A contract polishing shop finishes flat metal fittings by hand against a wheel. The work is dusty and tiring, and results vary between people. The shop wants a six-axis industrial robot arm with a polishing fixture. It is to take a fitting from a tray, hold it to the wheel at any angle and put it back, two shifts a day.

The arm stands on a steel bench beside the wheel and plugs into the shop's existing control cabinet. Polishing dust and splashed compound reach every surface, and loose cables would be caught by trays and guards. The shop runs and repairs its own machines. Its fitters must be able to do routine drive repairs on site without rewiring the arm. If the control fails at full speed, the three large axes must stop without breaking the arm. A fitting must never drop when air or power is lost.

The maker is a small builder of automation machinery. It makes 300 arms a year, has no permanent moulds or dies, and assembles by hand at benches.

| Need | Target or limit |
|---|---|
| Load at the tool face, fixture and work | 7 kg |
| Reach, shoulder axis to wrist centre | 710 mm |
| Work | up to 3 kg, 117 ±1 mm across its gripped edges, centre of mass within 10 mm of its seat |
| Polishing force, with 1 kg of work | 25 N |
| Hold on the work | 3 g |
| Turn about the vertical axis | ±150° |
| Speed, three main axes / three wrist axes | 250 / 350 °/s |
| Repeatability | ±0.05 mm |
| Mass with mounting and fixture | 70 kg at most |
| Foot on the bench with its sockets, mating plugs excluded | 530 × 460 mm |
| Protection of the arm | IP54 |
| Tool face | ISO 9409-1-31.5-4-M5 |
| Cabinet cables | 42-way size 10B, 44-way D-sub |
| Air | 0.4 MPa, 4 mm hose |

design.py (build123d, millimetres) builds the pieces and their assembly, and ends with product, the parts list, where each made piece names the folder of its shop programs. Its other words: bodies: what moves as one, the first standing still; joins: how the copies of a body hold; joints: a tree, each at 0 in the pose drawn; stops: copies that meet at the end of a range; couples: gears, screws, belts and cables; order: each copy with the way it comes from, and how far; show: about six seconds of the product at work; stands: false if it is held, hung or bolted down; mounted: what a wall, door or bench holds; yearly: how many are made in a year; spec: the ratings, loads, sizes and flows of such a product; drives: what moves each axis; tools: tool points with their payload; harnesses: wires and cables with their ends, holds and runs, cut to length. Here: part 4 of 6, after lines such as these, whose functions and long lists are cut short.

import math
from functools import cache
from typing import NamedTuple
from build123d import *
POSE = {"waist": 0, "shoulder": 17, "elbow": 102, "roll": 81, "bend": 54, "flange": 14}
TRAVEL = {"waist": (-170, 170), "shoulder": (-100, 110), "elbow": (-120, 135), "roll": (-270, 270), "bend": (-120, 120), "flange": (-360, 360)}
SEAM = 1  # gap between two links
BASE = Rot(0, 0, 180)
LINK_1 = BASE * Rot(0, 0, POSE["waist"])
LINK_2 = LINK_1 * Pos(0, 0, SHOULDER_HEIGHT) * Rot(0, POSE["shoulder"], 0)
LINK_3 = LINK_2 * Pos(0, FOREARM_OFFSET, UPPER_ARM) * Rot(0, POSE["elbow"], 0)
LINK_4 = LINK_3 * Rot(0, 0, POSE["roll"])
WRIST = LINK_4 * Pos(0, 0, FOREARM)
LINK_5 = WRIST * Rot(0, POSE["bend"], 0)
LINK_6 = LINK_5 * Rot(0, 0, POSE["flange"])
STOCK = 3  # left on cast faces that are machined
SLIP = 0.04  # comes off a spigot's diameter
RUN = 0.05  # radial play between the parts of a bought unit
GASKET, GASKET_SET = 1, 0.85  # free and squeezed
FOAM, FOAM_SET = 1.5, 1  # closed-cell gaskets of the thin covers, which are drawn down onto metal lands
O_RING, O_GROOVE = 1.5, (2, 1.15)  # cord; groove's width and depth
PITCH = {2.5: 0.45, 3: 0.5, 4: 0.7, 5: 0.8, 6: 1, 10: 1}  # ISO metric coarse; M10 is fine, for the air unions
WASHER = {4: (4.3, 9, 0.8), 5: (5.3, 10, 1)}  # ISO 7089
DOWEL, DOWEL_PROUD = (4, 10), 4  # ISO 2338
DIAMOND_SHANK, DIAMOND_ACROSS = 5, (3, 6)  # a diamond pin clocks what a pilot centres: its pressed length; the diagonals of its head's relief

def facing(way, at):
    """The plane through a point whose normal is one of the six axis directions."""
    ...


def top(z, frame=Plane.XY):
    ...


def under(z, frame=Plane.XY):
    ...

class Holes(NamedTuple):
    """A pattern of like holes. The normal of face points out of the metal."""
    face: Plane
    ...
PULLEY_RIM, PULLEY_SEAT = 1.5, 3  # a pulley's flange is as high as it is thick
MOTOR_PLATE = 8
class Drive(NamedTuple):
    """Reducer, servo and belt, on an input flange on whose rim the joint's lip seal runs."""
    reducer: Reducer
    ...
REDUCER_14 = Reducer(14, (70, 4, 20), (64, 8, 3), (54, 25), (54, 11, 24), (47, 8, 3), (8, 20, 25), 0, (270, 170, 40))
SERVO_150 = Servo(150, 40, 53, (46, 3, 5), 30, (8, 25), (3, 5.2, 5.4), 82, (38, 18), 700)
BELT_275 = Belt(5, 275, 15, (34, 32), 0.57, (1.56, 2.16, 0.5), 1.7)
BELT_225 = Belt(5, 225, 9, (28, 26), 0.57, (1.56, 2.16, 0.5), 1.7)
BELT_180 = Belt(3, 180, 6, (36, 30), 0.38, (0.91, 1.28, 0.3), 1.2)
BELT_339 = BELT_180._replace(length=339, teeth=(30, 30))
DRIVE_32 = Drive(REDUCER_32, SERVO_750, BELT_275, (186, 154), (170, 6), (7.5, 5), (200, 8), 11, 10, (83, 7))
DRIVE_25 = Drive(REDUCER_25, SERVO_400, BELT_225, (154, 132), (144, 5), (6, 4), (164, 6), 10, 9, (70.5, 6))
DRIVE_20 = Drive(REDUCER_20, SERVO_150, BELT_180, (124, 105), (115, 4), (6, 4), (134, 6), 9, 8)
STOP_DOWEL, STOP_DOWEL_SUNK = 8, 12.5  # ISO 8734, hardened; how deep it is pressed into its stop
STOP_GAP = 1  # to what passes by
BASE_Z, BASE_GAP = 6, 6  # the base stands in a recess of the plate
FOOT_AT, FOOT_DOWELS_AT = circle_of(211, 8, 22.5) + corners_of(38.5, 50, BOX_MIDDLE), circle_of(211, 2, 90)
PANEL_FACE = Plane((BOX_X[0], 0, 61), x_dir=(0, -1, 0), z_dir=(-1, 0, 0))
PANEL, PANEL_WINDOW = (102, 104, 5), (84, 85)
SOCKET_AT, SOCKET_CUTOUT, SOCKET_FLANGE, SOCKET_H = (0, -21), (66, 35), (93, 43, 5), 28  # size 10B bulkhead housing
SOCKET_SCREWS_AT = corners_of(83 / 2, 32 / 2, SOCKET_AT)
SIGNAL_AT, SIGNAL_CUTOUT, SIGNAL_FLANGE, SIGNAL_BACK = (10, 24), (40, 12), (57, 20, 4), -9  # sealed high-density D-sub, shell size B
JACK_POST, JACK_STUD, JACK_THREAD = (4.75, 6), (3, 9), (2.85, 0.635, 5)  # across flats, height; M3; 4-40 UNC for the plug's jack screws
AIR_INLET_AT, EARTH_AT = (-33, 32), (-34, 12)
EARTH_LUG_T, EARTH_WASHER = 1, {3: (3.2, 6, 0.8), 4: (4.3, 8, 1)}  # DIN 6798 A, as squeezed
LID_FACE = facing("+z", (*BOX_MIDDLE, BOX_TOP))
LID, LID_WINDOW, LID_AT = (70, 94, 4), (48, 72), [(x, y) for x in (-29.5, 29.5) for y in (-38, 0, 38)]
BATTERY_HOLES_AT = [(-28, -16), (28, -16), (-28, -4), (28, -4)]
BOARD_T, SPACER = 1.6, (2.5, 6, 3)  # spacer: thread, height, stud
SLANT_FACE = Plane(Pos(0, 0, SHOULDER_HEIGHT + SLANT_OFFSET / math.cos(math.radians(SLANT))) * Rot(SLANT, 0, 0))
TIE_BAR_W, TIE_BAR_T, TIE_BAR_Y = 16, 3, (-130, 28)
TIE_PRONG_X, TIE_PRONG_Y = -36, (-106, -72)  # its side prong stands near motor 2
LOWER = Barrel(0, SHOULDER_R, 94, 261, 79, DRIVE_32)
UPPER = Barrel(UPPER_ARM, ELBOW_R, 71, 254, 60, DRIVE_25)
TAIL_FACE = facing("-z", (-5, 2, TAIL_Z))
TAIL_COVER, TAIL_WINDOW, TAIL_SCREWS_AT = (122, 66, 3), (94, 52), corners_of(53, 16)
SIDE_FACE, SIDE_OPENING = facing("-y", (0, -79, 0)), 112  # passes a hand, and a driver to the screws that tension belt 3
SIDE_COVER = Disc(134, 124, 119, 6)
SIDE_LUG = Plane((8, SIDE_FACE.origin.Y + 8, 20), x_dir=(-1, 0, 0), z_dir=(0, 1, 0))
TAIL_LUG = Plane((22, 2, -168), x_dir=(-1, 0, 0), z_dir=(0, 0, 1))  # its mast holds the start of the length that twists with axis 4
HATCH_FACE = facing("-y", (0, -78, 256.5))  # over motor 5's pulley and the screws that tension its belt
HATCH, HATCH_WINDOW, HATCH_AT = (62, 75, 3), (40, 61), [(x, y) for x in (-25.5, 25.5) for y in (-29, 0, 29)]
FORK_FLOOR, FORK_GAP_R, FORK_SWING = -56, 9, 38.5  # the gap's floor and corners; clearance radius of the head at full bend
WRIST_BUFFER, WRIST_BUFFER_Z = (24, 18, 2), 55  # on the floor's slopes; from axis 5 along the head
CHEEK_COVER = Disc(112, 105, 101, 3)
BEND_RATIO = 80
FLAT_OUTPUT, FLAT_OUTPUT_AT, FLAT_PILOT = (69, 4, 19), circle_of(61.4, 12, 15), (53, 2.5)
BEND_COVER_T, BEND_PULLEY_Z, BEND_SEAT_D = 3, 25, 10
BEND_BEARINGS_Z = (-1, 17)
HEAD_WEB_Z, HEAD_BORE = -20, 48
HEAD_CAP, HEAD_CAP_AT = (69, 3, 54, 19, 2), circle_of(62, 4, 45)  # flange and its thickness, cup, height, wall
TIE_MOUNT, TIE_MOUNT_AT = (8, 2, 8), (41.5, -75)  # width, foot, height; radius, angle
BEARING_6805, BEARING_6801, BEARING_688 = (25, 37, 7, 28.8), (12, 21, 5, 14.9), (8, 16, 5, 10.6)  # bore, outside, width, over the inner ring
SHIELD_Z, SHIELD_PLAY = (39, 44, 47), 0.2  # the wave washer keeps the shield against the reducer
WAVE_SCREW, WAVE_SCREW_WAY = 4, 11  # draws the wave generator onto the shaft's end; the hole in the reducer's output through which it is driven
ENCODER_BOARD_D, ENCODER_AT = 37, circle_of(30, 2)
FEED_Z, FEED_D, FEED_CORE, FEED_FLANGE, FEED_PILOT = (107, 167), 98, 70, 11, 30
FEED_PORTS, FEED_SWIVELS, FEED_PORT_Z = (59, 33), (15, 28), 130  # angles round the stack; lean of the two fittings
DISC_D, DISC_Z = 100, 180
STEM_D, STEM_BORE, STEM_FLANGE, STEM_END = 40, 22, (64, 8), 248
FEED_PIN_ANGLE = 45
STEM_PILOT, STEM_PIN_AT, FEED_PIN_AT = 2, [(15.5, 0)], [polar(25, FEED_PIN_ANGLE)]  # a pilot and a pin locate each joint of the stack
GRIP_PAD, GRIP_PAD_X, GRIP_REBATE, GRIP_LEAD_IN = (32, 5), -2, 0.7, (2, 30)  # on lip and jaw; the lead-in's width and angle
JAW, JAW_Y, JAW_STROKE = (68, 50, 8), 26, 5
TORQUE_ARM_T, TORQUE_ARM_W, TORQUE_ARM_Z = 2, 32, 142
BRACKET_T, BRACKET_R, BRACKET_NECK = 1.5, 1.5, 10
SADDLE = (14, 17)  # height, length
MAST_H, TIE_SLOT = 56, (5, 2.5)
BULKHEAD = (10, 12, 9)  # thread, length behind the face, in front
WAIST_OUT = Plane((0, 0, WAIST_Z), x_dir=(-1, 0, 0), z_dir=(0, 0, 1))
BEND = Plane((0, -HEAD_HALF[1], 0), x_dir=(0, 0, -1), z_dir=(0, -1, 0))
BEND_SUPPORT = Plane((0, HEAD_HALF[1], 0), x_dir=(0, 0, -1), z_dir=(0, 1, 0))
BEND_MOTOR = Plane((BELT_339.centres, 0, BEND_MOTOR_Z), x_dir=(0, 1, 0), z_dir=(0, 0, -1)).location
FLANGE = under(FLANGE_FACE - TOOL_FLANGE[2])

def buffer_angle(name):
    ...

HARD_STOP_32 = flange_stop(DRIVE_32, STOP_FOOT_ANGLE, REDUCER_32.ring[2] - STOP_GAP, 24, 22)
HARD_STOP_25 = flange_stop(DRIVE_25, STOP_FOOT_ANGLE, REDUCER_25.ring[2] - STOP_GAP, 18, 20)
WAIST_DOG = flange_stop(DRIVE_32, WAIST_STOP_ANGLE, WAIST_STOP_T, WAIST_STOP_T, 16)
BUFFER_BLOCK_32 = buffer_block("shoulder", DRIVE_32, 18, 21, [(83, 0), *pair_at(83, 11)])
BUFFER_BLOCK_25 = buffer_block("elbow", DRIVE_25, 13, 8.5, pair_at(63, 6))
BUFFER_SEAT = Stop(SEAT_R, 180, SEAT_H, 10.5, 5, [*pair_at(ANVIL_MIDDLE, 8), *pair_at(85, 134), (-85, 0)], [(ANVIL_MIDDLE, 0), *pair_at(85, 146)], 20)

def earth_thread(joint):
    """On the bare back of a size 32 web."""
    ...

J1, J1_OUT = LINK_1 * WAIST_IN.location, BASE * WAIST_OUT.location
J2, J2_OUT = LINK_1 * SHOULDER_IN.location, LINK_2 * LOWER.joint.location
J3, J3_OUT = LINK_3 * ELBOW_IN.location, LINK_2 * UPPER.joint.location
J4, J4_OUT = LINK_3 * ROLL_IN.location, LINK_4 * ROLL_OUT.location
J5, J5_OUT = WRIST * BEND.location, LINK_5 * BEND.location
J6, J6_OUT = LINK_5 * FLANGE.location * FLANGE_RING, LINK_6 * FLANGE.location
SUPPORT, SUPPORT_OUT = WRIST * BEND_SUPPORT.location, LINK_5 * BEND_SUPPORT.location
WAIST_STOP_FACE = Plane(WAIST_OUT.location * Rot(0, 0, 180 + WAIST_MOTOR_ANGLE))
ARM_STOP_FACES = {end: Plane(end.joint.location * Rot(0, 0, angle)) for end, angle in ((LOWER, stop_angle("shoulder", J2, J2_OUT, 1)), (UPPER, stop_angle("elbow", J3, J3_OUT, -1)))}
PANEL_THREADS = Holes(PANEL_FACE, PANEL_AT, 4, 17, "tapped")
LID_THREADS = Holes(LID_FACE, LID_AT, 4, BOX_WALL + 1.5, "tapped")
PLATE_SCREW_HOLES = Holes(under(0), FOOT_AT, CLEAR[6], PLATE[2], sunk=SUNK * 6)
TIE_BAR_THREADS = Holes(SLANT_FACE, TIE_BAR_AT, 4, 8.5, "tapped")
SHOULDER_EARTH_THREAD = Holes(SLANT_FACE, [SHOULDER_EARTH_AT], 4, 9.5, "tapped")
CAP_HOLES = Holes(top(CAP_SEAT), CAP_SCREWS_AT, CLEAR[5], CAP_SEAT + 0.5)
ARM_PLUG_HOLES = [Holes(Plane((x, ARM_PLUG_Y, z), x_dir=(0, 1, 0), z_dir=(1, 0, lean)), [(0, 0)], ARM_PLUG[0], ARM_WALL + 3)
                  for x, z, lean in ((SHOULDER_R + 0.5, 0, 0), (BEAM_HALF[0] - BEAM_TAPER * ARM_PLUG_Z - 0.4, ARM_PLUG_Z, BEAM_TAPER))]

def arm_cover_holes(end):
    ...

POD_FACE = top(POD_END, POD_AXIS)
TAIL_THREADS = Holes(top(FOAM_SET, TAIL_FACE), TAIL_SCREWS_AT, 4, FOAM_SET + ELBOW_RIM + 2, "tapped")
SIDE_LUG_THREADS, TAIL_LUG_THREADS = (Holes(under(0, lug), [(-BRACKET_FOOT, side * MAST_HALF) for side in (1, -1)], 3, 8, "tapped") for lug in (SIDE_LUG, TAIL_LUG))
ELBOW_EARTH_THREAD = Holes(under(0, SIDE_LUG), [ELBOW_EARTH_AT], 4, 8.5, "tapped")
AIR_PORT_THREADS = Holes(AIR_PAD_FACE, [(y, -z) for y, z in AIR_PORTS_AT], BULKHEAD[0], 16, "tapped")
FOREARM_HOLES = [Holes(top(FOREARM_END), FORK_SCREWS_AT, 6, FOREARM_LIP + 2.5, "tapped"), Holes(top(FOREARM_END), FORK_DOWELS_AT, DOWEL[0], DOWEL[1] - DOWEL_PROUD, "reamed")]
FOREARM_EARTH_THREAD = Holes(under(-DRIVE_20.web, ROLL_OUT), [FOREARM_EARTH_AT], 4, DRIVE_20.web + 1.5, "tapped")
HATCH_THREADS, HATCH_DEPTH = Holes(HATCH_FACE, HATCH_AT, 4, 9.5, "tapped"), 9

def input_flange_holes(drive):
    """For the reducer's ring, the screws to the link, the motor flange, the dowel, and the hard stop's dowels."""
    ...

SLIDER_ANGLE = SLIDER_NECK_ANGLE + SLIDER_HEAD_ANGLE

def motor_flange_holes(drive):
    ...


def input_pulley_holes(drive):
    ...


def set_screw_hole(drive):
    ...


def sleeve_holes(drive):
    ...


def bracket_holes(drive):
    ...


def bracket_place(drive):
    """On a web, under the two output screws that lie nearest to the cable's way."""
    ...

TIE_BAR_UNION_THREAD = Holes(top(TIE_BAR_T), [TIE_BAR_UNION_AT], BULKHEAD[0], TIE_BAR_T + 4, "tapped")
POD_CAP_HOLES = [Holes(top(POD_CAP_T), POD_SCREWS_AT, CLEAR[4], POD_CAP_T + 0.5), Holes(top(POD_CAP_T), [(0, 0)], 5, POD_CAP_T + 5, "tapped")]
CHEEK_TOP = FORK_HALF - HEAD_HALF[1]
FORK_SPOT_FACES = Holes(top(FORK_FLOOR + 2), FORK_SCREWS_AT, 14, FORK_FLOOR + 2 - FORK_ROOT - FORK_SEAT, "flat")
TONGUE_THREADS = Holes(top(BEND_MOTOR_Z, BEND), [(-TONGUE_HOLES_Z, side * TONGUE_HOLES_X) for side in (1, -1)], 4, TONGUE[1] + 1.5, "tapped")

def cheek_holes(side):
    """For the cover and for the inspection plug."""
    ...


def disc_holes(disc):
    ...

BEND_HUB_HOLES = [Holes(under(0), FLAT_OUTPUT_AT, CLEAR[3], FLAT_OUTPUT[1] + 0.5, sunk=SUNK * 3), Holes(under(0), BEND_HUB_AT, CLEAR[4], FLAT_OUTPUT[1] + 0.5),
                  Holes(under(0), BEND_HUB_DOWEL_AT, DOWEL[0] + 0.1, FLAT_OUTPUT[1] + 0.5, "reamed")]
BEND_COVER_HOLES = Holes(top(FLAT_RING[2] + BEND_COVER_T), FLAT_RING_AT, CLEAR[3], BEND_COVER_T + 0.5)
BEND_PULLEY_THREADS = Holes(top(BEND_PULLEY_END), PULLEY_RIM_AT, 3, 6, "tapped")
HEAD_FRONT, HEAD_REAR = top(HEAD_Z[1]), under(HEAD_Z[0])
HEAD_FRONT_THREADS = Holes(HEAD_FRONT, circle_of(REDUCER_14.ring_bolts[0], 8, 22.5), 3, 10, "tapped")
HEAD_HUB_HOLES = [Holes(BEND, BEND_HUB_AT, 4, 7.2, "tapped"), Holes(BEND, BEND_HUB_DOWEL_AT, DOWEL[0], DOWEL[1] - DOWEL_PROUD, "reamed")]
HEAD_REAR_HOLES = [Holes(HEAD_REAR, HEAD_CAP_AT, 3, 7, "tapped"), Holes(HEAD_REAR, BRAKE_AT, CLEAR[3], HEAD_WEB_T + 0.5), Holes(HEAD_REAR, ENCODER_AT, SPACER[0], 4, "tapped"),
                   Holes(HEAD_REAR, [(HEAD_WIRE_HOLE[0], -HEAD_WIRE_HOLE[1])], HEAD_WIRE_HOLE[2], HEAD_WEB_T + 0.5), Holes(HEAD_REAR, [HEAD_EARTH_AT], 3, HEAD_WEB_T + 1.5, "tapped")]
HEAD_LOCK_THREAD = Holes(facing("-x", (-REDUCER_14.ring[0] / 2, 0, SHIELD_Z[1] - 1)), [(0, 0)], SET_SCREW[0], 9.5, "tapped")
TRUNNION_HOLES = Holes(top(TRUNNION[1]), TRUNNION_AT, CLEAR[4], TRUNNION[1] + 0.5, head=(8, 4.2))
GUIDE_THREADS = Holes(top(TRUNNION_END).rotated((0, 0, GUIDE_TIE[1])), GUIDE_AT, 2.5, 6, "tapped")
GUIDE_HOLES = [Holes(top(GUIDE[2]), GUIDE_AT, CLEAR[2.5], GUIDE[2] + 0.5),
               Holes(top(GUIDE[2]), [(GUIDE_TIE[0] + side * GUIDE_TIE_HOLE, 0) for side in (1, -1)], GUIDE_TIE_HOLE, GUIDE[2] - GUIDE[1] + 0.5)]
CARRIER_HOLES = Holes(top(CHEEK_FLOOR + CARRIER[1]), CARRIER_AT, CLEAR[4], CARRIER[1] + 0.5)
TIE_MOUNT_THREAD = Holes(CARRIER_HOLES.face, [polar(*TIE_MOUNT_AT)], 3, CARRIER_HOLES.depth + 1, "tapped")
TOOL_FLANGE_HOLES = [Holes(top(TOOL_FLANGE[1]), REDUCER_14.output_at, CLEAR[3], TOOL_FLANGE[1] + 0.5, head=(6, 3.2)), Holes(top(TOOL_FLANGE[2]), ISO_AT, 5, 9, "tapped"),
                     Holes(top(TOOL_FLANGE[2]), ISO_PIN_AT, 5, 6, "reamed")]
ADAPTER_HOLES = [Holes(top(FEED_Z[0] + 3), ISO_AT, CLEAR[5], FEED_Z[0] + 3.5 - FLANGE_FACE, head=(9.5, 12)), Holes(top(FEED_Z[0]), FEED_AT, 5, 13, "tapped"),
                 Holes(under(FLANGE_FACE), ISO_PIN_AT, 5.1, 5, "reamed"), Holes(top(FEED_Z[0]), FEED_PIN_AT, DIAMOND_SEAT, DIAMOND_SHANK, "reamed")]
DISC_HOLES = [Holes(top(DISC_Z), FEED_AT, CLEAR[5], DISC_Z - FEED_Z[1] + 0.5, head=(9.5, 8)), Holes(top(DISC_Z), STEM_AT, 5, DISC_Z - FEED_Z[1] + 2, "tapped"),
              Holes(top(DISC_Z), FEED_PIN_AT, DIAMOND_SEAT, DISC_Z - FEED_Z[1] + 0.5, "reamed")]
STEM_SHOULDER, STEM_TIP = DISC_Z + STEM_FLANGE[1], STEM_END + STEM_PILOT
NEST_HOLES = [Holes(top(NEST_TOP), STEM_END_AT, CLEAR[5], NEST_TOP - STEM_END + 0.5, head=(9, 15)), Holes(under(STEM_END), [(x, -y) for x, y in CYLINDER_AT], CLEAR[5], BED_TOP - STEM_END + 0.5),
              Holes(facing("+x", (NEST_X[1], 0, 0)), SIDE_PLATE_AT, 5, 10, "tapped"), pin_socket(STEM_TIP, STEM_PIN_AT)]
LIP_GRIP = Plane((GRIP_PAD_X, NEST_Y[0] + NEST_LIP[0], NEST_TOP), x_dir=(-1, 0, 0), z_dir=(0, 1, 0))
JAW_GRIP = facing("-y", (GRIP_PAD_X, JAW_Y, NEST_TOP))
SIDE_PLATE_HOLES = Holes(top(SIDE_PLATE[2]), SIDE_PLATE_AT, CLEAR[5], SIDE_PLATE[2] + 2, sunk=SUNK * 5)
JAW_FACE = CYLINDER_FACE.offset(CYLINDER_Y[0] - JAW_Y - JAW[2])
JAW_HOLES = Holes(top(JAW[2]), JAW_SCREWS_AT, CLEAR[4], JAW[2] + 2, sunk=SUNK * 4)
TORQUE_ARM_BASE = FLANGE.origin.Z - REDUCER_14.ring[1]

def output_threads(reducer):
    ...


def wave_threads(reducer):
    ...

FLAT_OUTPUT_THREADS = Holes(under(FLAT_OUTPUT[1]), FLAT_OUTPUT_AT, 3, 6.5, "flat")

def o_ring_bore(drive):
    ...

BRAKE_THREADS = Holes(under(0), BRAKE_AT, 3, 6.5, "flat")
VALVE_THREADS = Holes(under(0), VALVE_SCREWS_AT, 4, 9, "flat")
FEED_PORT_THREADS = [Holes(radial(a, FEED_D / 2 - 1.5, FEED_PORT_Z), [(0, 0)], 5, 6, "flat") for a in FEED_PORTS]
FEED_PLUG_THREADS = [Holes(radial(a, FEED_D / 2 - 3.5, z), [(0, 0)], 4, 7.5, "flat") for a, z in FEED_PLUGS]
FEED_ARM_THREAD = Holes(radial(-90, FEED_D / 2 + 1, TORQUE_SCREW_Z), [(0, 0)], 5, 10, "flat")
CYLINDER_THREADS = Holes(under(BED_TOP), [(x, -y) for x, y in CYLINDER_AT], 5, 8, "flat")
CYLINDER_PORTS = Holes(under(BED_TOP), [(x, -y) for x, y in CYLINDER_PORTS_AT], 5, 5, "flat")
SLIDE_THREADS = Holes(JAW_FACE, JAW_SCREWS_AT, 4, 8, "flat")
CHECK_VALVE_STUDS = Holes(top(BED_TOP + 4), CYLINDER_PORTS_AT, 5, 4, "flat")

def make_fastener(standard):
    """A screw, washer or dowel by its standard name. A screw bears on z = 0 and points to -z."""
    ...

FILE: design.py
# ================================================================ where the pieces go
class Station(NamedTuple):
    """One of the four hollow, belt-driven joints."""
    name: str
    drive: Drive
    ratio: int
    inner: Location
    outer: Location
    carrier: str  # the link that holds the motor
    other: str
    number: int  # of its shared pieces' copies
    stops: tuple = ()  # on the input flange, on the web
    block: Location = None  # where the second stands

    @property
    def servo(self):
        """The roll servo's sockets face the elbow's side opening."""
        return self.inner * self.drive.motor * Rot(0, 0, 180 * (self.name == "roll"))

    @property
    def bracket(self):
        return self.outer * Rot(0, 0, 0 if self.stops else 180) * bracket_place(self.drive)

    @property
    def stop_places(self):
        """On the input flange, then on the web."""
        return [self.inner * under(self.drive.reducer.ring[2]).location * Rot(0, 0, 180), self.block]

    @property
    def buffer_places(self):
        """On both ends of the waist's slider, or of the buffer block."""
        half, z = (SLIDER_ANGLE, 0) if self.name == "waist" else (self.stops[1].half_angle, STOP_GAP)
        return [self.block * Rot(0, 0, side * (half + buffer_angle(self.name) / 2)) * Pos(0, 0, z) for side in (1, -1)]

    def copy(self, kind):
        if kind in ("reducer ring", "reducer output", "wave generator"):
            return f"{self.name.capitalize()} {kind}-1"
        size = f"{self.drive.servo.watts} W" if kind.startswith("Servo") else self.drive.belt.length if kind == "Belt" else self.drive.reducer.size
        return f"{kind} {size}-{self.number}"


WAIST = Station("waist", DRIVE_32, 80, J1, J1_OUT, "shoulder", "base", 1, (WAIST_DOG, BUFFER_SEAT), BASE * WAIST_STOP_FACE.location)

SHOULDER = Station("shoulder", DRIVE_32, 100, J2, J2_OUT, "shoulder", "upper arm", 2, (HARD_STOP_32, BUFFER_BLOCK_32), LINK_2 * ARM_STOP_FACES[LOWER].location)
ELBOW = Station("elbow", DRIVE_25, 80, J3, J3_OUT, "elbow", "upper arm", 1, (HARD_STOP_25, BUFFER_BLOCK_25), LINK_2 * ARM_STOP_FACES[UPPER].location)
ROLL = Station("roll", DRIVE_20, 50, J4, J4_OUT, "elbow", "forearm", 1)
STATIONS = (WAIST, SHOULDER, ELBOW, ROLL)
FLANGE_RATIO = 50
FLIP = Rot(180, 0, 0)


def up(z):
    return Pos(0, 0, z)


def on_gasket(link, face, gap=GASKET_SET):
    return link * face.location * up(gap)


def seal_place(station):
    return station.outer * up(station.drive.seat_z - SEAM) * FLIP


def o_ring_place(station):
    return station.inner * up(station.drive.seat_z + 1 + O_GROOVE[0] / 2)


IN_GAP, IN_FOAM_GAP = up(-(GASKET + GASKET_SET) / 2), up(-(FOAM + FOAM_SET) / 2)  # from a cover to its gasket
AT_PANEL = on_gasket(BASE, PANEL_FACE)
AT_SOCKET = AT_PANEL * Pos(*SOCKET_AT, PANEL[2])
AT_SIGNAL = AT_PANEL * Pos(*SIGNAL_AT, PANEL[2])
AT_AIR_INLET = AT_PANEL * Pos(*AIR_INLET_AT, PANEL[2])
EARTH_THREADS = {"base": (BASE, earth_thread(WAIST_OUT)), "shoulder": (LINK_1, SHOULDER_EARTH_THREAD), "upper arm": (LINK_2, earth_thread(LOWER.joint)),
                 "elbow": (LINK_3, ELBOW_EARTH_THREAD), "forearm": (LINK_4, FOREARM_EARTH_THREAD)}
AT_EARTHS = {"panel": AT_PANEL * Pos(*EARTH_AT, -EARTH_LUG_T) * FLIP} | {body: holes.places(link, EARTH_LUG_T)[0] for body, (link, holes) in EARTH_THREADS.items()}
AT_HEAD_EARTH = HEAD_REAR_HOLES[-1].places(LINK_5, EARTH_LUG_T)[0]
AT_LID = on_gasket(BASE, LID_FACE)
AT_BATTERY = AT_LID * Rot(0, 0, 90) * FLIP * up(SPACER[1])
AT_CAP = on_gasket(LINK_1, SLANT_FACE)
AT_TIE_BAR = LINK_1 * SLANT_FACE.location
AT_AIR_UNION = TIE_BAR_UNION_THREAD.places(AT_TIE_BAR)[0]
AT_ARM_COVER = {end: on_gasket(LINK_2, top(end.cover_y, end.axis)) for end in (LOWER, UPPER)}
AT_TAIL, AT_SIDE = (on_gasket(LINK_3, face, FOAM_SET) for face in (TAIL_FACE, SIDE_FACE))
AT_POD, AT_HATCH = on_gasket(LINK_3, POD_FACE), on_gasket(LINK_4, HATCH_FACE)
AT_VALVES = AT_TAIL * FLIP
AT_ELBOW_MAST, AT_TAIL_MAST = (LINK_3 * lug.location * up(-BRACKET_T) for lug in (SIDE_LUG, TAIL_LUG))
AT_AIR_PORTS = AIR_PORT_THREADS.places(LINK_4)
AT_AIR_ELBOWS = [place * turn for turn in (up(BULKHEAD[2]) * Rot(0, 0, -135), up(-BULKHEAD[1]) * Rot(0, 0, 130) * FLIP) for place in AT_AIR_PORTS]
AT_CHEEKS = [side * up(CHEEK_TOP + FOAM_SET) for side in (J5, SUPPORT)]
AT_BEND_MOTOR = J5 * BEND_MOTOR
AT_BEND_PULLEY = J5 * up(BEND_PULLEY_Z)
AT_WRIST_BUFFERS = [WRIST * Rot(0, 0, turn) * Rot(0, TRAVEL["bend"][1], 0) * facing("-x", (FORK_SWING, 0, WRIST_BUFFER_Z)).location for turn in (0, 180)]
AT_TIE_MOUNT = TIE_MOUNT_THREAD.places(SUPPORT)[0] * Rot(0, 0, TIE_MOUNT_AT[1] - 90)
AT_GUIDE = SUPPORT_OUT * GUIDE_THREADS.face.location
AT_HEAD_CAP = on_gasket(LINK_5, HEAD_REAR)
AT_ENCODER = LINK_5 * HEAD_REAR.location * up(SPACER[1])
AT_BRAKE = LINK_5 * up(HEAD_WEB_Z)
AT_ROTOR_BEARINGS = [LINK_5 * up(z) for z in (HEAD_WEB_Z - BEARING_688[2], SHIELD_Z[0])] + [J5 * up(BEND_BEARINGS_Z[0] + BEARING_688[2]) * FLIP]
AT_TOOL_FLANGE = LINK_6 * up(FLANGE.origin.Z)
AT_TORQUE_ARM = LINK_5 * Rot(0, 0, -90) * up(TORQUE_ARM_BASE)
AT_FITTINGS = [LINK_5 * holes.face.location * Rot(0, 0, lean) for holes, lean in zip(FEED_PORT_THREADS, FEED_SWIVELS)]
AT_FEED_PIN = LINK_6 * Pos(*FEED_PIN_AT[0]) * Rot(0, 0, FEED_PIN_ANGLE)
AT_SIDE_PLATE = LINK_6 * NEST_HOLES[2].face.location
AT_JAW = LINK_6 * JAW_FACE.location
AT_GRIP_PADS = [LINK_6 * face.location * Pos(0, GRIP_PAD[1] / 2, -GRIP_REBATE) for face in (LIP_GRIP, JAW_GRIP)]
# The harness lies on these, along their x.
ON_SADDLE, ON_MAST = Pos(SADDLE[1] - 7, 0, SADDLE[0]), Plane((-BRACKET_T, 0, MAST_H - 8), x_dir=(0, 0, 1), z_dir=(-1, 0, 0)).location
PADS = {"base": ("Cable saddle 32-1", WAIST.bracket * ON_SADDLE), "column": ("Tie bar-1", AT_TIE_BAR * Pos(TIE_PRONG_X, TIE_PRONG_Y[1] - 8) * Rot(0, 0, 90) * FLIP),
        "arm low": ("Cable saddle 32-2", SHOULDER.bracket * ON_SADDLE), "arm high": ("Cable saddle 25-1", ELBOW.bracket * ON_SADDLE),
        "elbow": ("Cable mast-1", AT_ELBOW_MAST * facing("+x", (0, 0, MAST_H - 6)).location), "forearm": ("Cable mast-2", ROLL.bracket * ON_MAST), "tail": ("Cable mast-3", AT_TAIL_MAST * ON_MAST),
        "shoulder": ("Tie bar-1", AT_TIE_BAR * Pos(0, TIE_BAR_Y[1] - 8, TIE_BAR_T) * Rot(0, 0, 90))}
AT_SPACERS = [place * Pos(*at, -SPACER[1]) for place, points in ((AT_BATTERY, BATTERY_HOLES_AT), (AT_ENCODER, ENCODER_AT)) for at in points]


def cap_screw(d, grip, thread):
    """The longest standard cap screw that goes through a grip and no more than a length into its thread."""
    return f"ISO4762 M{d}x{max(n for n in (5, 6, 8, 10, 12, 14, 16, 18, 20, *range(25, 85, 5)) if n <= grip + thread)}"


def without(places, taken):
    """The places whose axis none of the taken ones shares."""
    return [p for p in places if all(math.hypot(*tuple((q.inverse() * p).position)[:2]) > 1 for q in taken)]


# Each set of fasteners: its body, its standard name, and the places of its copies.
# Cap screws are class 12.9. All but the earth screws are set in anaerobic thread locker, which also seals the holes that are tapped through
FIXINGS = {}
for s in STATIONS:
    drive, reducer, servo, motor = s.drive, s.drive.reducer, s.drive.servo, s.inner * s.drive.motor
    legs, washer = motor_flange_holes(drive)[0], WASHER[drive.leg[1]][2]
    on_bracket = bracket_holes(drive).places(s.bracket)
    on_web = without(output_threads(reducer)[0].places(s.outer, drive.web), on_bracket)
    on_stop = s.stops[0].holes[0].places(s.stop_places[0]) if s.stops else []
    rim = drive.seat_z - reducer.ring[2]
    if s.stops:
        stop, block = s.stops
        FIXINGS[f"{s.name} flange stop"] = (s.carrier, "ISO10642 M6x30" if s is WAIST else cap_screw(stop.thread, stop.seat + rim, drive.seat), on_stop)
        FIXINGS[f"{s.name} web stop"] = (s.other, cap_screw(block.thread, block.seat, drive.web + STOCK), block.holes[0].places(s.block))
        for side, body, part, place in zip(("flange", "web"), (s.carrier, s.other), s.stops, s.stop_places):
            FIXINGS[f"{s.name} {side} stop dowels"] = (body, f"ISO8734 {STOP_DOWEL}x{part.dowel}", part.holes[1].places(place, -part.sunk))
    FIXINGS |= {
        f"{s.name} ring": (s.carrier, cap_screw(reducer.ring_bolts[2], reducer.ring_holes.depth, 11), reducer.ring_holes.places(s.inner)),
        f"{s.name} flange": (s.carrier, cap_screw(drive.flange_bolts[1], rim, drive.seat), without(input_flange_holes(drive)[1].places(s.inner), on_stop)),
        f"{s.name} flange dowel": (s.carrier, "ISO2338 4x10", [s.inner * Pos(*drive.dowel_at[0], drive.seat_z - DOWEL_PROUD)]),
        f"{s.name} output": (s.other, cap_screw(reducer.output_bolts[2], drive.web, output_threads(reducer)[0].depth - 1), on_web + on_bracket),
        f"{s.name} output dowel": (s.other, "DIAMOND 4x8", [s.outer * Pos(*reducer.dowel_at[0])]),
        f"{s.name} sleeve": (s.other, "ISO4762 M3x8", sleeve_holes(drive).places(s.outer)),
        f"{s.name} pulley": (f"{s.name} input", cap_screw(3, PULLEY_RIM + drive.belt.face, 8), input_pulley_holes(drive).places(s.inner * drive.pulley)),
        f"{s.name} leg washers": (s.carrier, f"ISO7089 M{drive.leg[1]}", legs.places(s.inner)),
        f"{s.name} legs": (s.carrier, cap_screw(drive.leg[1], legs.depth, 12), legs.places(s.inner, washer)),
        f"{s.name} servo": (s.carrier, cap_screw(servo.bolts[1], servo.bolts[2], MOTOR_PLATE), servo.holes.places(motor)),
        f"{s.name} set screw": (f"{s.name} rotor", "ISO4026 M4x5", set_screw_hole(drive).places(motor, servo.key[1] % 1)),
    }
FIXINGS |= {
    "foot": ("base", "ISO10642 M6x16", PLATE_SCREW_HOLES.places(BASE)),
    "foot dowels": ("base", "ISO2338 4x10", [BASE * Pos(*at, BASE_Z - DOWEL_PROUD) for at in FOOT_DOWELS_AT]),
    "panel": ("base", "ISO4762 M4x12", PANEL_THREADS.places(BASE, GASKET_SET + PANEL[2])),
    "socket": ("base", "ISO4762 M4x10", [AT_PANEL * Pos(*at, PANEL[2] + SOCKET_FLANGE[2]) for at in SOCKET_SCREWS_AT]),
    "battery lid": ("base", "ISO7380 M4x10", LID_THREADS.places(BASE, GASKET_SET + LID[2])),
    "panel earth": ("base", "ISO4762 M4x6", [AT_EARTHS["panel"] * up(EARTH_WASHER[4][2])]),
    **{f"{body} earth": (body, "ISO4762 M4x10", [AT_EARTHS[body] * up(EARTH_WASHER[4][2])]) for body in EARTH_THREADS},
    "head earth": ("wrist head", "ISO4762 M3x8", [AT_HEAD_EARTH * up(EARTH_WASHER[3][2])]),
    "battery board": ("base", "ISO4762 M2.5x6", [AT_BATTERY * Pos(*at, BOARD_T) for at in BATTERY_HOLES_AT]),
    "tie bar": ("shoulder", "ISO4762 M4x10", TIE_BAR_THREADS.places(LINK_1, TIE_BAR_T)),
    "shoulder cover": ("shoulder", "ISO4762 M5x20", CAP_HOLES.places(AT_CAP)),
    "arm covers": ("upper arm", "ISO4762 M5x16", [p for end, place in AT_ARM_COVER.items() for p in arm_cover_holes(end).places(place)]),
    "elbow mast": ("elbow", "ISO4762 M3x8", SIDE_LUG_THREADS.places(LINK_3, BRACKET_T)),
    "tail mast": ("elbow", "ISO4762 M3x8", TAIL_LUG_THREADS.places(LINK_3, BRACKET_T)),
    "side cover": ("elbow", "ISO10642 M3x10", disc_holes(SIDE_COVER).places(AT_SIDE)),
    "tail cover": ("elbow", "ISO7380 M4x12", TAIL_THREADS.places(LINK_3, TAIL_COVER[2])),
    "valves": ("elbow", "ISO7380 M4x10", VALVE_THREADS.places(AT_VALVES, TAIL_COVER[2])),
    "pod cap": ("elbow", "ISO7380 M4x12", POD_CAP_HOLES[0].places(AT_POD)),
    "fork": ("forearm", "ISO4762 M6x16", FORK_SPOT_FACES.places(WRIST, -FORK_SPOT_FACES.depth)),
    "fork dowels": ("forearm", "ISO2338 4x10", FOREARM_HOLES[1].places(LINK_4, DOWEL_PROUD - DOWEL[1])),
    "bend servo": ("forearm", "ISO4762 M3x12", SERVO_150.holes.places(AT_BEND_MOTOR)),
    "bend set screw": ("bend rotor", "ISO4026 M4x5", set_screw_hole(DRIVE_20).places(AT_BEND_MOTOR, SERVO_150.key[1] % 1)),
    "tongue washers": ("forearm", "ISO7089 M4", TONGUE_THREADS.places(WRIST, MOTOR_PLATE)),
    "tongue": ("forearm", "ISO4762 M4x18", TONGUE_THREADS.places(WRIST, MOTOR_PLATE + WASHER[4][2])),
    "forearm cover": ("forearm", "ISO7380 M4x10", HATCH_THREADS.places(LINK_4, GASKET_SET + HATCH[2])),
    "bend ring": ("forearm", "ISO4762 M3x25", BEND_COVER_HOLES.places(J5)),
    "bend output": ("wrist head", "ISO10642 M3x10", BEND_HUB_HOLES[0].places(J5_OUT)),
    "bend hub": ("wrist head", "ISO4762 M4x10", HEAD_HUB_HOLES[0].places(LINK_5, FLAT_OUTPUT[1])),
    "bend dowel": ("wrist head", "ISO2338 4x10", HEAD_HUB_HOLES[1].places(LINK_5, DOWEL_PROUD - DOWEL[1])),
    "bend pulley": ("bend input", "ISO7380 M3x6", BEND_PULLEY_THREADS.places(J5, 1)),
    "end shield": ("wrist head", "ISO4026 M4x8", HEAD_LOCK_THREAD.places(LINK_5, -SLIP / 2)),
    "flange wave generator": ("flange rotor", f"ISO4762 M{WAVE_SCREW}x10", [LINK_5 * up(FLANGE.origin.Z - REDUCER_14.output[1] - RUN)]),
    "trunnion": ("wrist head", "ISO4762 M4x8", TRUNNION_HOLES.places(SUPPORT_OUT)),
    "cable guide": ("wrist head", "ISO4762 M2.5x10", GUIDE_HOLES[0].places(AT_GUIDE)),
    "carrier": ("forearm", "ISO4762 M4x14", CARRIER_HOLES.places(SUPPORT)),
    "tie mount": ("forearm", "ISO4762 M3x8", [AT_TIE_MOUNT * up(TIE_MOUNT[1])]),
    "belt cover": ("forearm", "ISO10642 M3x10", disc_holes(CHEEK_COVER).places(AT_CHEEKS[0])),
    "cable cover": ("forearm", "ISO10642 M3x10", disc_holes(CHEEK_COVER).places(AT_CHEEKS[1])),
    "belt plug": ("forearm", "ISO7380 M5x6", cheek_holes(BEND)[1].places(WRIST)),
    "cable plug": ("forearm", "ISO7380 M5x6", cheek_holes(BEND_SUPPORT)[1].places(WRIST)),
    "brake": ("wrist head", "ISO4762 M3x12", HEAD_REAR_HOLES[1].places(LINK_5)),
    "encoder board": ("wrist head", "ISO4762 M2.5x6", [AT_ENCODER * Pos(*at, BOARD_T) for at in ENCODER_AT]),
    "head cap": ("wrist head", "ISO4762 M3x8", HEAD_REAR_HOLES[0].places(LINK_5, GASKET_SET + HEAD_CAP[1])),
    "flange ring": ("wrist head", "ISO4762 M3x25", [LINK_5 * Pos(x, y, TORQUE_ARM_BASE + TORQUE_ARM_T * (y < -abs(x))) for x, y in HEAD_FRONT_THREADS.at]),
    "torque arm": ("wrist head", "ISO4762 M5x10", FEED_ARM_THREAD.places(LINK_5, TORQUE_ARM_T)),
    **{f"feed plug {k}": ("wrist head", "ISO4762 M4x6", holes.places(LINK_5)) for k, holes in enumerate(FEED_PLUG_THREADS)},
    "tool flange": ("tool", "ISO4762 M3x10", TOOL_FLANGE_HOLES[0].places(AT_TOOL_FLANGE)),
    "tool dowel": ("tool", "ISO2338 5x10", TOOL_FLANGE_HOLES[2].places(AT_TOOL_FLANGE, -TOOL_FLANGE_HOLES[2].depth)),
    "adapter": ("tool", "ISO4762 M5x20", ADAPTER_HOLES[0].places(LINK_6)),
    "adapter dowel": ("tool", "DIAMOND 4x8", [AT_FEED_PIN * up(FEED_Z[0])]),
    "feed dowel": ("tool", "DIAMOND 4x8", [AT_FEED_PIN * up(FEED_Z[1]) * FLIP]),
    "disc dowel": ("tool", "DIAMOND 4x8", [AT_FEED_PIN * up(DISC_Z)]),
    "stem dowel": ("tool", "DIAMOND 4x8", [LINK_6 * Pos(*STEM_PIN_AT[0], STEM_TIP)]),
    "tool disc": ("tool", "ISO4762 M5x75", DISC_HOLES[0].places(LINK_6)),
    "stem": ("tool", "ISO7380 M5x16", DISC_HOLES[1].places(LINK_6, STEM_FLANGE[1])),
    "fixture block": ("tool", "ISO4762 M5x50", NEST_HOLES[0].places(LINK_6)),
    "cylinder": ("tool", "ISO4762 M5x16", NEST_HOLES[1].places(LINK_6)),
    "fixture plate": ("tool", "ISO10642 M5x12", SIDE_PLATE_HOLES.places(AT_SIDE_PLATE)),
    "jaw": ("jaw", "ISO10642 M4x16", JAW_HOLES.places(AT_JAW)),
}


def fasteners(standard):
    return [place * make_fastener(standard) for _, name, places in FIXINGS.values() if name == standard for place in places]


def fastener_name(standard):
    kind, size = standard.split()
    return {"ISO4762": "Cap screw", "ISO7380": "Button screw", "ISO10642": "Countersunk screw", "ISO4026": "Set screw", "ISO7089": "Washer", "ISO2338": "Dowel", "ISO8734": "Dowel",
            "DIAMOND": "Diamond pin"}[kind] + " " + size


def fixing(key):
    """The names of one set's copies."""
    _, standard, places = FIXINGS[key]
    before = sum(len(p) for _, name, p in list(FIXINGS.values())[:list(FIXINGS).index(key)] if name == standard)
    return [f"{fastener_name(standard)}-{before + k + 1}" for k in range(len(places))]


# ================================================================ parts list
YELLOW, BRIGHT = "#f0a500 paint", "polished aluminium"
A356, ALU, NBR, STAINLESS = "aluminium A356", "aluminium 6061-T6", "rubber NBR", "stainless steel 304"


def made(material, finish, *names):
    return {name: {"folder": name.lower().replace(" ", "_"), "material": material, "finish": finish} for name in names}


def threads(*patterns):
    return [{"male": False, "d": h.d, "pitch": PITCH[h.d], "from": list(h.face.from_local_coords((x, y, 0))), "to": list(h.face.from_local_coords((x, y, -h.depth)))} for h in patterns for x, y in h.at]


def stud(d, long):
    return [{"male": True, "d": d, "pitch": PITCH[d], "from": [0, 0, 0], "to": [0, 0, -long]}]


def bought(name, material, finish, grams, tapped=()):
    return {"bought": name, "material": material, "finish": finish, "grams": grams} | ({"threads": tapped} if tapped else {})


def fastener_piece(standard):
    kind, size = standard.split()
    if kind == "ISO8734":
        return {"bought": f"hardened dowel pin ISO 8734 {size}", "material": "bearing steel 100Cr6", "finish": "steel"}
    if kind == "DIAMOND":
        return {"bought": f"hardened diamond locating pin {size}, m6 shank {DIAMOND_SHANK} long", "material": "bearing steel 100Cr6", "finish": "steel"}
    return {"bought": standard, "finish": "blackened steel" if kind == "ISO4762" else "steel"}


def reducer_pieces(axis, reducer, ratio):
    name = f"strain wave reducer size {reducer.size}, {ratio}:1, sealed, with crossed-roller output bearing" + " and hollow shaft" * (reducer.size >= 20)
    return {f"{axis} reducer ring": bought(name, "steel", "nickel", reducer.grams[0]),
            f"{axis} reducer output": bought(name, "steel", "steel", reducer.grams[1], threads(*output_threads(reducer))),
            f"{axis} wave generator": bought(name, "steel", "steel", reducer.grams[2], threads(*wave_threads(reducer)))}


MOTOR_6, BRAKE_6 = "frameless servo motor 50 mm, 100 W, 200 V, 0.19 N m, 6500 rpm at most", "spring-applied brake 38 mm, 24 V 6 W, 0.32 N m"
CONNECTOR = "heavy-duty bulkhead connector size 10B, male insert with 42 crimp pins and earth, 250 V 10 A"
AIR_FEED, CLAMP = "rotary air feed for robot flanges, 2 ways, 4 mm push-in outlets", "guided air cylinder, bore 25, stroke 5, M5 ports"
FLAT_REDUCER = f"flat strain wave reducer size 20, {BEND_RATIO}:1, with sealed crossed-roller output bearing"
PIECES = {
    **made(A356, YELLOW, "Base", "Shoulder", "Shoulder cover", "Upper arm", "Elbow", "Forearm"),
    **made(ALU, YELLOW, "Lower arm cover", "Upper arm cover", "Elbow cover", "Tail cover", "Pod cap", "Forearm cover", "Battery lid"),
    **made("aluminium 7075-T6", BRIGHT, "Wrist fork", "Wrist head"),
    **made(ALU, BRIGHT, "Cheek cover", "Head cap"),
    **made(ALU, "aluminium", "Wrist motor plate", "Bearing carrier", "Bend cover", "End shield", "Adapter", "Tool disc", "Stem", "Fixture block", "Jaw"),
    **made("aluminium 7075-T6", "aluminium", "Bend hub", "Hard stop 32", "Hard stop 25", "Buffer block 32", "Buffer block 25", "Buffer seat", "Waist slider"),
    **made("mild steel S235", "nickel", "Base plate"),
    **made("mild steel S235", "zinc steel", "Connector panel"),
    **made("steel DC01", "zinc steel", "Tie bar", "Cable saddle 32", "Cable saddle 25", "Cable mast"),
    **made("steel C45", "nickel", "Trunnion"),
    **made("steel C45", "blackened steel", "Bend pulley"),
    **made("alloy steel 42CrMo4", "blackened steel", "Waist stop"),
    **made(STAINLESS, "stainless steel", "Rotor shaft"),  # a magnetic steel would short the field of the encoder's magnet
    **made(STAINLESS, "stainless steel", "Tool flange", "Torque arm", "Pulley rim", "Fixture plate"),
    **made(NBR, "black rubber", "Panel gasket", "Shoulder gasket", "Lower arm gasket", "Upper arm gasket", "Pod gasket", "Head gasket", "Lid gasket", "Forearm gasket"),
    **made(NBR, "black rubber", "Cable pad", "Grip pad", "Wrist buffer"),
    **made("TPU", "black plastic", "Waist buffer", "Shoulder buffer", "Elbow buffer"),  # polyurethane slab, 74 Shore D
    **made("acetal (POM)", "white plastic", "Cable guide"),
    **made("foam", "black rubber", "Tail gasket", "Elbow gasket", "Cheek gasket"),
    **made("FR4", "green plastic", "Battery board", "Encoder board"),
    "Bend reducer ring": bought(FLAT_REDUCER, "steel", "nickel", 280),
    "Bend reducer output": bought(FLAT_REDUCER, "steel", "steel", 180, threads(FLAT_OUTPUT_THREADS)),
    "Bend wave generator": bought(FLAT_REDUCER, "steel", "steel", 60),
    **reducer_pieces("Flange", REDUCER_14, FLANGE_RATIO),
    "Socket housing": bought(CONNECTOR, "aluminium", "grey paint", 110),
    "Socket insert": bought(CONNECTOR, "PC", "light grey plastic", 70),
    "Signal socket": bought("sealed high-density D-sub panel socket, 44 crimp contacts, 60 V 3 A", "zinc", "nickel", 28),
    "Jack post": bought("female D-sub jack post, 4-40 UNC, with M3 stud", "brass", "nickel", 1.2, stud(*JACK_STUD)
                        + [{"male": False, "d": JACK_THREAD[0], "pitch": JACK_THREAD[1], "from": [0, 0, JACK_POST[1]], "to": [0, 0, JACK_POST[1] - JACK_THREAD[2]]}]),
    "Check valve": bought("double pilot-operated check valve with two M5 banjo bolts, 4 mm push-in ports", "aluminium", "aluminium", 18, [t | {"male": True} for t in threads(CHECK_VALVE_STUDS)]),
    "Blanking plug": bought("flush blanking plug for a 10 mm hole", "rubber EPDM", "#dcb478 plastic", 0.4),
    "Valve block": bought("manifold with two 3/2 solenoid valves, one normally open so that the clamp stays shut without power, 24 V 0.4 W, 4 mm push-in ports", "aluminium", "light grey plastic", 190, threads(VALVE_THREADS)),
    "Silencer": bought("sintered air silencer M5", "brass", "brass", 2, stud(5, 5)),
    "Bulkhead union": bought("push-in bulkhead union for 4 mm tube, M10", "brass", "nickel", 10, stud(*BULKHEAD[:2])),
    "Elbow fitting": bought("push-in swivel elbow for 4 mm tube, M5", "PBT", "white plastic", 6, stud(5, 4)),
    "Board spacer": bought("hexagon spacer M2.5 x 6, male and female", "brass", "brass", 0.6, stud(SPACER[0], SPACER[2]) + threads(Holes(top(SPACER[1]), [(0, 0)], SPACER[0], SPACER[1] - 0.8))),
    **{f"Earth lock washer M{d}": bought(f"serrated lock washer DIN 6798 A {size[0]}", "spring steel", "zinc steel", round(d ** 3 / 300, 2)) for d, size in EARTH_WASHER.items()},
    "Plug-in elbow": bought("plug-in elbow for 4 mm tube", "PBT", "white plastic", 1.2),
    "Cable grommet": bought("split cable grommet 13 x 5, with strain relief", "rubber EPDM", "black rubber", 0.7),
    "Tie mount": bought("cable tie mount for an M3 screw", "PA6", "white plastic", 0.5),
    "Trunnion seal": bought("slim radial lip seal 56 x 63 x 4, made to order", NBR, "black rubber", 3),
    "Support bearing inner": {"bought": "BEARING 6805"},
    "Support bearing outer": {"bought": "BEARING 6805"},
    "Pulley bearing inner": {"bought": "BEARING 6801"},
    "Pulley bearing outer": {"bought": "BEARING 6801"},
    "Rotor bearing inner": {"bought": "BEARING 688"},
    "Rotor bearing outer": {"bought": "BEARING 688"},
    "Support wave washer": bought("bearing preload wave washer for a 37 mm bore, free height 2", "spring steel", "blackened steel", 0.7),
    "Rotor wave washer": bought("bearing preload wave washer for a 16 mm bore, free height 1.2", "spring steel", "blackened steel", 0.2),
    "Flange stator": bought(MOTOR_6, "steel", "copper", 170),
    "Flange rotor": bought(MOTOR_6, "steel", "steel", 70),
    "Brake": bought(BRAKE_6, "steel", "blackened steel", 105, threads(BRAKE_THREADS)),
    "Brake disc": bought(BRAKE_6, "steel", "steel", 14),
    "Encoder magnet": bought("diametral encoder magnet 6 x 2.5", "steel", "nickel", 0.5),
    "Air feed rotor": bought(AIR_FEED, "aluminium", "aluminium", 620),
    "Air feed ring": bought(AIR_FEED, "aluminium", "#a39a72 paint", 470, threads(*FEED_PORT_THREADS, *FEED_PLUG_THREADS, FEED_ARM_THREAD)),
    "Clamp cylinder": bought(CLAMP, "aluminium", "aluminium", 230, threads(CYLINDER_THREADS, CYLINDER_PORTS)),
    "Clamp piston": bought(CLAMP, "steel", "blackened steel", 130, threads(SLIDE_THREADS)),
    **{fastener_name(standard): fastener_piece(standard) for _, standard, _ in FIXINGS.values()},
    **{f"Belt {b.length}": bought(f"high-torque toothed belt HTD {b.length}-{b.pitch}M-{b.width}", "rubber CR", "black rubber", round(b.length * b.width * b.pitch / 1300)) for b in (BELT_275, BELT_225, BELT_180, BELT_339)},
}

for s in STATIONS:
    drive, size, servo = s.drive, s.drive.reducer.size, s.drive.servo
    name = f"AC servo motor {servo.watts} W 200 V, {servo.frame} frame, with 24 V brake and absolute encoder"
    PIECES |= {
        **reducer_pieces(s.name.capitalize(), drive.reducer, s.ratio),
        **made(ALU, "aluminium", *(f"{kind} {size}" for kind in ("Input flange", "Motor flange", "Input pulley", "Motor pulley"))),  # the input flanges' rims are hard anodised, for the lip seals
        **made("acetal (POM)", "white plastic", f"Cable sleeve {size}"),
        f"Servo {servo.watts} W": bought(name, "aluminium", "black paint", round(0.8 * servo.grams)),
        f"Servo shaft {servo.watts} W": bought(name, "steel", "steel", round(0.2 * servo.grams)),
        f"O-ring {size}": {"bought": f"ORING {o_ring_bore(drive):g}x{O_RING}"},
        f"Lip seal {size}": bought(f"slim radial lip seal {drive.flange[0]} x {drive.seal[0]} x {drive.seal[1]}, made to order", NBR, "black rubber", size),
    }

# ================================================================ bodies, joins and joints
BODIES = {
    "base": ["Base plate-1", "Base-1", "Waist slider-1"],
    "shoulder": ["Shoulder-1", "Tie bar-1", "Cable pad-2", "Cable pad-8", "Bulkhead union-4", "Shoulder gasket-1", "Shoulder cover-1"],
    "upper arm": ["Upper arm-1", "Lower arm gasket-1", "Lower arm cover-1", "Upper arm gasket-1", "Upper arm cover-1", "Cable saddle 32-2", "Cable saddle 25-1", "Cable pad-3", "Cable pad-4",
                  "Blanking plug-1", "Blanking plug-2"],
    "elbow": ["Elbow-1", "Tail gasket-1", "Tail cover-1", "Valve block-1", "Elbow cover-1", "Elbow gasket-1", "Pod gasket-1", "Pod cap-1", "Silencer-1",
              "Cable mast-1", "Cable pad-5", "Cable mast-3", "Cable pad-7"],
    "forearm": ["Forearm-1", "Wrist fork-1", "Cheek cover-1", "Cheek cover-2", "Cheek gasket-1", "Cheek gasket-2", "Cable mast-2", "Bulkhead union-2", "Bulkhead union-3", "Bend reducer ring-1",
                "Belt 339-1", "Wrist motor plate-1", "Servo 150 W-2", "Trunnion seal-1", "Support bearing outer-1", "Support wave washer-1", "Bearing carrier-1", "Tie mount-1",
                "Forearm gasket-1", "Forearm cover-1", "Bend cover-1", "Pulley bearing outer-1", "Wrist buffer-1", "Wrist buffer-2", "Cable pad-6", *(f"Plug-in elbow-{k}" for k in range(1, 5))],
    "wrist head": ["Wrist head-1", "Bend reducer output-1", "Trunnion-1", "Cable grommet-1", "Cable guide-1", "Support bearing inner-1", "Flange stator-1", "Rotor bearing outer-1", "Rotor bearing outer-2", "Rotor wave washer-1",
                   "End shield-1", "Brake-1", "Encoder board-1", "Board spacer-5", "Board spacer-6", "Head gasket-1", "Head cap-1", "Flange reducer ring-1", "Torque arm-1", "Air feed ring-1", "Elbow fitting-1", "Elbow fitting-2",
                   "Earth lock washer M3-1", "Bend hub-1", "Rotor bearing outer-3", "Rotor wave washer-2"],
    "tool": ["Flange reducer output-1", "Tool flange-1", "Adapter-1", "Air feed rotor-1", "Tool disc-1", "Stem-1", "Fixture block-1", "Fixture plate-1", "Clamp cylinder-1", "Check valve-1", "Grip pad-1"],
    "jaw": ["Clamp piston-1", "Jaw-1", "Grip pad-2"],
    "bend input": ["Bend wave generator-1", "Bend pulley-1", "Pulley rim-1", "Pulley bearing inner-1", "Rotor bearing inner-3"],
    "bend rotor": ["Servo shaft 150 W-2", "Motor pulley 20-2"],
    "flange rotor": ["Rotor shaft-1", "Flange rotor-1", "Flange wave generator-1", "Brake disc-1", "Encoder magnet-1", "Rotor bearing inner-1", "Rotor bearing inner-2"],
}
HARD_STOPS = {"waist": ["Waist stop-1", "Buffer seat-1"], "shoulder": ["Hard stop 32-1", "Buffer block 32-1"], "elbow": ["Hard stop 25-1", "Buffer block 25-1"], "roll": []}
BUFFERS = {s.name: [f"{s.name.capitalize()} buffer-{k}" for k in (1, 2) if s.stops] for s in STATIONS}
EARTH_WASHERS = {name: f"Earth lock washer M4-{k}" for k, name in enumerate(AT_EARTHS, 1)}
for body in EARTH_THREADS:
    BODIES[body].append(EARTH_WASHERS[body])
for s in STATIONS:
    BODIES[s.carrier] += HARD_STOPS[s.name][:1]
    BODIES[s.other] += HARD_STOPS[s.name][1:] + BUFFERS[s.name]
    BODIES[s.carrier] += map(s.copy, ("reducer ring", "Input flange", "O-ring", "Belt", "Motor flange", "Servo"))
    BODIES[s.other] += map(s.copy, ("reducer output", "Lip seal", "Cable sleeve"))
    BODIES[f"{s.name} input"] = [s.copy("wave generator"), s.copy("Input pulley")]
    BODIES[f"{s.name} rotor"] = [s.copy("Servo shaft"), s.copy("Motor pulley")]
for key, (body, _, _) in FIXINGS.items():
    BODIES[body] += fixing(key)

DOWEL_SEATS = {"foot dowels": "Base-1", "fork dowels": "Forearm-1", "bend dowel": "Wrist head-1", "tool dowel": "Tool flange-1", "adapter dowel": "Adapter-1",
               "feed dowel": "Tool disc-1", "disc dowel": "Tool disc-1", "stem dowel": "Stem-1"}
for s in (WAIST, SHOULDER, ELBOW):
    DOWEL_SEATS |= {f"{s.name} {side} stop dowels": stop for side, stop in zip(("flange", "web"), HARD_STOPS[s.name])}

# Anaerobic flange sealant closes the bolted faces under the input flanges, the base, the fork, the tool flange and both wrist reducers. It carries no load, and is not listed
JOINS = [
    *([s.copy("Lip seal"), f"{s.other.capitalize()}-1", "press"] for s in STATIONS),
    # The small dowels are m6 and their seats are reamed 0.02 under; both are drawn at the nominal size
    *([*fixing(f"{s.name} flange dowel"), f"{s.carrier.capitalize()}-1", "press"] for s in STATIONS),
    *([*fixing(f"{s.name} output dowel"), f"{s.other.capitalize()}-1", "press"] for s in STATIONS),  # into the bare link, so that no press loads a reducer's bearing
    *([dowel, piece, "press"] for key, piece in DOWEL_SEATS.items() for dowel in fixing(key)),
    *([buffer, HARD_STOPS[name][1], "glue"] for name in ("shoulder", "elbow") for buffer in BUFFERS[name]),  # the bond is only ever pressed on
    *([f"{name}-{k}", piece, how] for name, piece, how in (("Wrist buffer", "Wrist fork-1", "glue"), ("Blanking plug", "Upper arm-1", "press")) for k in (1, 2)),
    *([f"Plug-in elbow-{k + 1}", f"Bulkhead union-{k % 2 + 2}", "press"] for k in range(4)),  # the union's collet holds the stem, and lets it go again
    *([f"Cable pad-{k}", bracket, "glue"] for k, (bracket, _) in enumerate(PADS.values(), 1)),
    ["Cable grommet-1", "Trunnion-1", "press"], ["Trunnion seal-1", "Wrist fork-1", "press"], ["Support bearing inner-1", "Trunnion-1", "press"],
    ["Rotor bearing inner-1", "Rotor shaft-1", "press"], ["Rotor bearing inner-2", "Rotor shaft-1", "press"],
    ["Rotor bearing inner-3", "Bend pulley-1", "press"], ["Pulley bearing inner-1", "Bend pulley-1", "press"], ["Bend wave generator-1", "Bend pulley-1", "press"],
    ["Grip pad-1", "Fixture block-1", "glue"], ["Grip pad-2", "Jaw-1", "glue"],
    ["Flange stator-1", "End shield-1", "glue"], ["Flange rotor-1", "Rotor shaft-1", "glue"], ["Encoder magnet-1", "Rotor shaft-1", "glue"],
]


def spot(place, x=0, y=0, z=0):
    return [round(v, 4) for v in (place * Pos(x, y, z)).position]


def way(place, x=0, y=0, z=1):
    return [round(v, 6) for v in (place * Pos(x, y, z)).position - place.position]


def hinge(name, on, moves, place, axis=(0, 0, 1)):
    joint = {"name": name, "type": "hinge", "on": on, "moves": moves, "at": spot(place), "axis": way(place, *axis)}
    return joint | ({"range": [end - POSE[name] for end in TRAVEL[name]]} if name in TRAVEL else {})


JOINTS = [
    hinge("waist", "base", "shoulder", J1),
    hinge("shoulder", "shoulder", "upper arm", J2, (0, 0, -1)),
    hinge("elbow", "upper arm", "elbow", J3, (0, 0, -1)),
    hinge("roll", "elbow", "forearm", J4, (0, 0, -1)),
    hinge("bend", "forearm", "wrist head", WRIST, (0, 1, 0)),
    hinge("flange", "wrist head", "tool", J6, (0, 0, -1)),
    {"name": "clamp", "type": "slide", "on": "tool", "moves": "jaw", "at": spot(AT_JAW), "axis": way(AT_JAW), "range": [0, JAW_STROKE]},
    *(hinge(f"{s.name} input", s.carrier, f"{s.name} input", s.inner * s.drive.pulley) for s in STATIONS),
    *(hinge(f"{s.name} rotor", s.carrier, f"{s.name} rotor", s.inner * s.drive.motor) for s in STATIONS),
    hinge("bend input", "forearm", "bend input", AT_BEND_PULLEY),
    hinge("bend rotor", "forearm", "bend rotor", AT_BEND_MOTOR, (0, 0, -1)),
    hinge("flange rotor", "wrist head", "flange rotor", LINK_5),
]
COUPLES = [
    *({"follows": f"{s.name} input", "drive": s.name, "ratio": -s.ratio if s is ELBOW else s.ratio, "between": [s.copy("wave generator"), s.copy("reducer ring" if s in (WAIST, ELBOW) else "reducer output")], "unit": True} for s in STATIONS),
    *({"follows": f"{s.name} rotor", "drive": f"{s.name} input", "between": [s.copy("Motor pulley"), s.copy("Input pulley")], "belt": s.copy("Belt")} for s in STATIONS),
    {"follows": "bend input", "drive": "bend", "ratio": -BEND_RATIO - 1, "between": ["Bend wave generator-1", "Bend reducer output-1"], "unit": True},  # the circular spline is the output
    {"follows": "bend rotor", "drive": "bend input", "between": ["Motor pulley 20-2", "Bend pulley-1"], "belt": "Belt 339-1"},
    {"follows": "flange rotor", "drive": "flange", "ratio": -FLANGE_RATIO, "between": ["Flange wave generator-1", "Flange reducer output-1"], "unit": True},
]


# ================================================================ order of assembly
def put(names, place=None, travel=0):
    """A step along the z of a place; a negative travel comes from below it."""
    step = {"put": [names] if isinstance(names, str) else list(names)}
    return step | ({"from": way(place, z=math.copysign(1, travel)), "travel": abs(travel)} if travel else {})


def hook(name, place, *moves):
    """A step of several straight moves, given from the piece's place outward."""
    return {"put": [name], "path": [way(place, *move) for move in moves]}


def fasten(key, travel=100):
    return put(fixing(key), FIXINGS[key][2][0], travel)


def group(name, *steps):
    return {"group": name, "steps": list(steps)}


def belt_on(name):
    return {"put": [name], "in_place": "wound"}  # the belt is endless, and is slipped over its pulleys while the motor is loose


def unit(axis):
    return [f"{axis.capitalize()} {kind}-1" for kind in ("reducer ring", "reducer output", "wave generator")]


def reducer_steps(s):
    return [put(s.copy("Input flange")), put(s.copy("O-ring"), s.inner, 20), put(unit(s.name), s.inner, -80), fasten(f"{s.name} ring"),
            put(s.copy("Input pulley"), s.inner, 40), fasten(f"{s.name} pulley"), put(s.copy("Cable sleeve"), s.inner, -110), fasten(f"{s.name} sleeve")]


def stop_groups(s):
    return [group(f"{s.name} {side} stop", put(stop), fasten(f"{s.name} {side} stop dowels", 30)) for side, stop in zip(("flange", "web"), HARD_STOPS[s.name])]


def flange_steps(s, travel=100):
    return [fasten(f"{s.name} flange", travel), put(f"@{s.name} flange stop", s.inner, -travel), fasten(f"{s.name} flange stop", travel)]


def web_steps(s):
    """The waist's slider and buffers are laid on the web, and their seat is lowered over them."""
    block, buffers = [put(f"@{s.name} web stop", s.outer, 100), fasten(f"{s.name} web stop")], put(BUFFERS[s.name], s.outer, 100)
    return [put("Waist slider-1", s.outer, 100), buffers, *block] if s is WAIST else [*block, buffers]


def padded_group(bracket):
    return group("padded " + bracket, put(bracket), *(put(f"Cable pad-{k}", place, 20) for k, (on, place) in enumerate(PADS.values(), 1) if on == bracket))


def earth_steps(*names):
    return [step for name in names for step in (put(EARTH_WASHERS[name], AT_EARTHS[name], 150), fasten(f"{name} earth", 150))]


def motor_group(s):
    return group(f"{s.name} motor", put([s.copy("Servo"), s.copy("Servo shaft")]), put(s.copy("Motor pulley"), s.inner, -50), fasten(f"{s.name} set screw"),
                 put(s.copy("Motor flange"), s.inner, -60), fasten(f"{s.name} servo", 150))


def motor_steps(s, travel):
    return [fasten(f"{s.name} leg washers", travel), belt_on(s.copy("Belt")), fasten(f"{s.name} legs", travel)]


def close(gasket, cover, place):
    return [put(gasket, place, 60), put(cover, place, 80)]


ORDER = [
    *map(padded_group, dict(PADS.values())),
    *(step for s in STATIONS for step in stop_groups(s)),
    group("waist reducer", *reducer_steps(WAIST)),
    *map(motor_group, STATIONS),
    *(group(f"{s.name} drive", *reducer_steps(s), put(f"@{s.name} motor", s.inner, 80), *motor_steps(s, 200)) for s in (SHOULDER, ELBOW, ROLL)),
    group("foot", put("Base-1"), fasten("waist output dowel"), *web_steps(WAIST), put(WAIST.copy("Lip seal"), J1, 60), fasten("foot dowels", -30)),
    group("column", put("Shoulder-1"), fasten("waist flange dowel", -100), fasten("shoulder flange dowel", -30),
          put("@waist reducer", J1, -160), *flange_steps(WAIST, 120),
          hook("@waist motor", LINK_1, (-1, 2, 2), (0, 0, 24), (-12, 0, 0), (0, 0, 280)), *motor_steps(WAIST, 320),
          hook("@shoulder drive", LINK_1, (0, 6, 0), (10, 0, 2), (17, 22, 3), (0, 180, 0)), *flange_steps(SHOULDER),
          put("@foot", J1, -120), put("@padded Cable saddle 32-1", J1, -60), fasten("waist output")),
    put("@column"),
    put("@padded Tie bar-1", AT_CAP, 30), fasten("tie bar"), put("Bulkhead union-4", AT_CAP, 40),
    # The base's harness is threaded here, while the base is still open below.
    *earth_steps("base", "shoulder"), put("Base plate-1", J1, -30), fasten("foot"),
    group("arm", put("Upper arm-1"), fasten("shoulder output dowel"), fasten("elbow output dowel"),
          *web_steps(SHOULDER), *web_steps(ELBOW), put([SHOULDER.copy("Lip seal"), ELBOW.copy("Lip seal")], J2, 30),
          *(put(f"Blanking plug-{k}", holes.places(LINK_2)[0], 60) for k, holes in enumerate(ARM_PLUG_HOLES, 1))),
    put("@arm", J2, -100), put("@padded Cable saddle 32-2", J2, -60), fasten("shoulder output"),
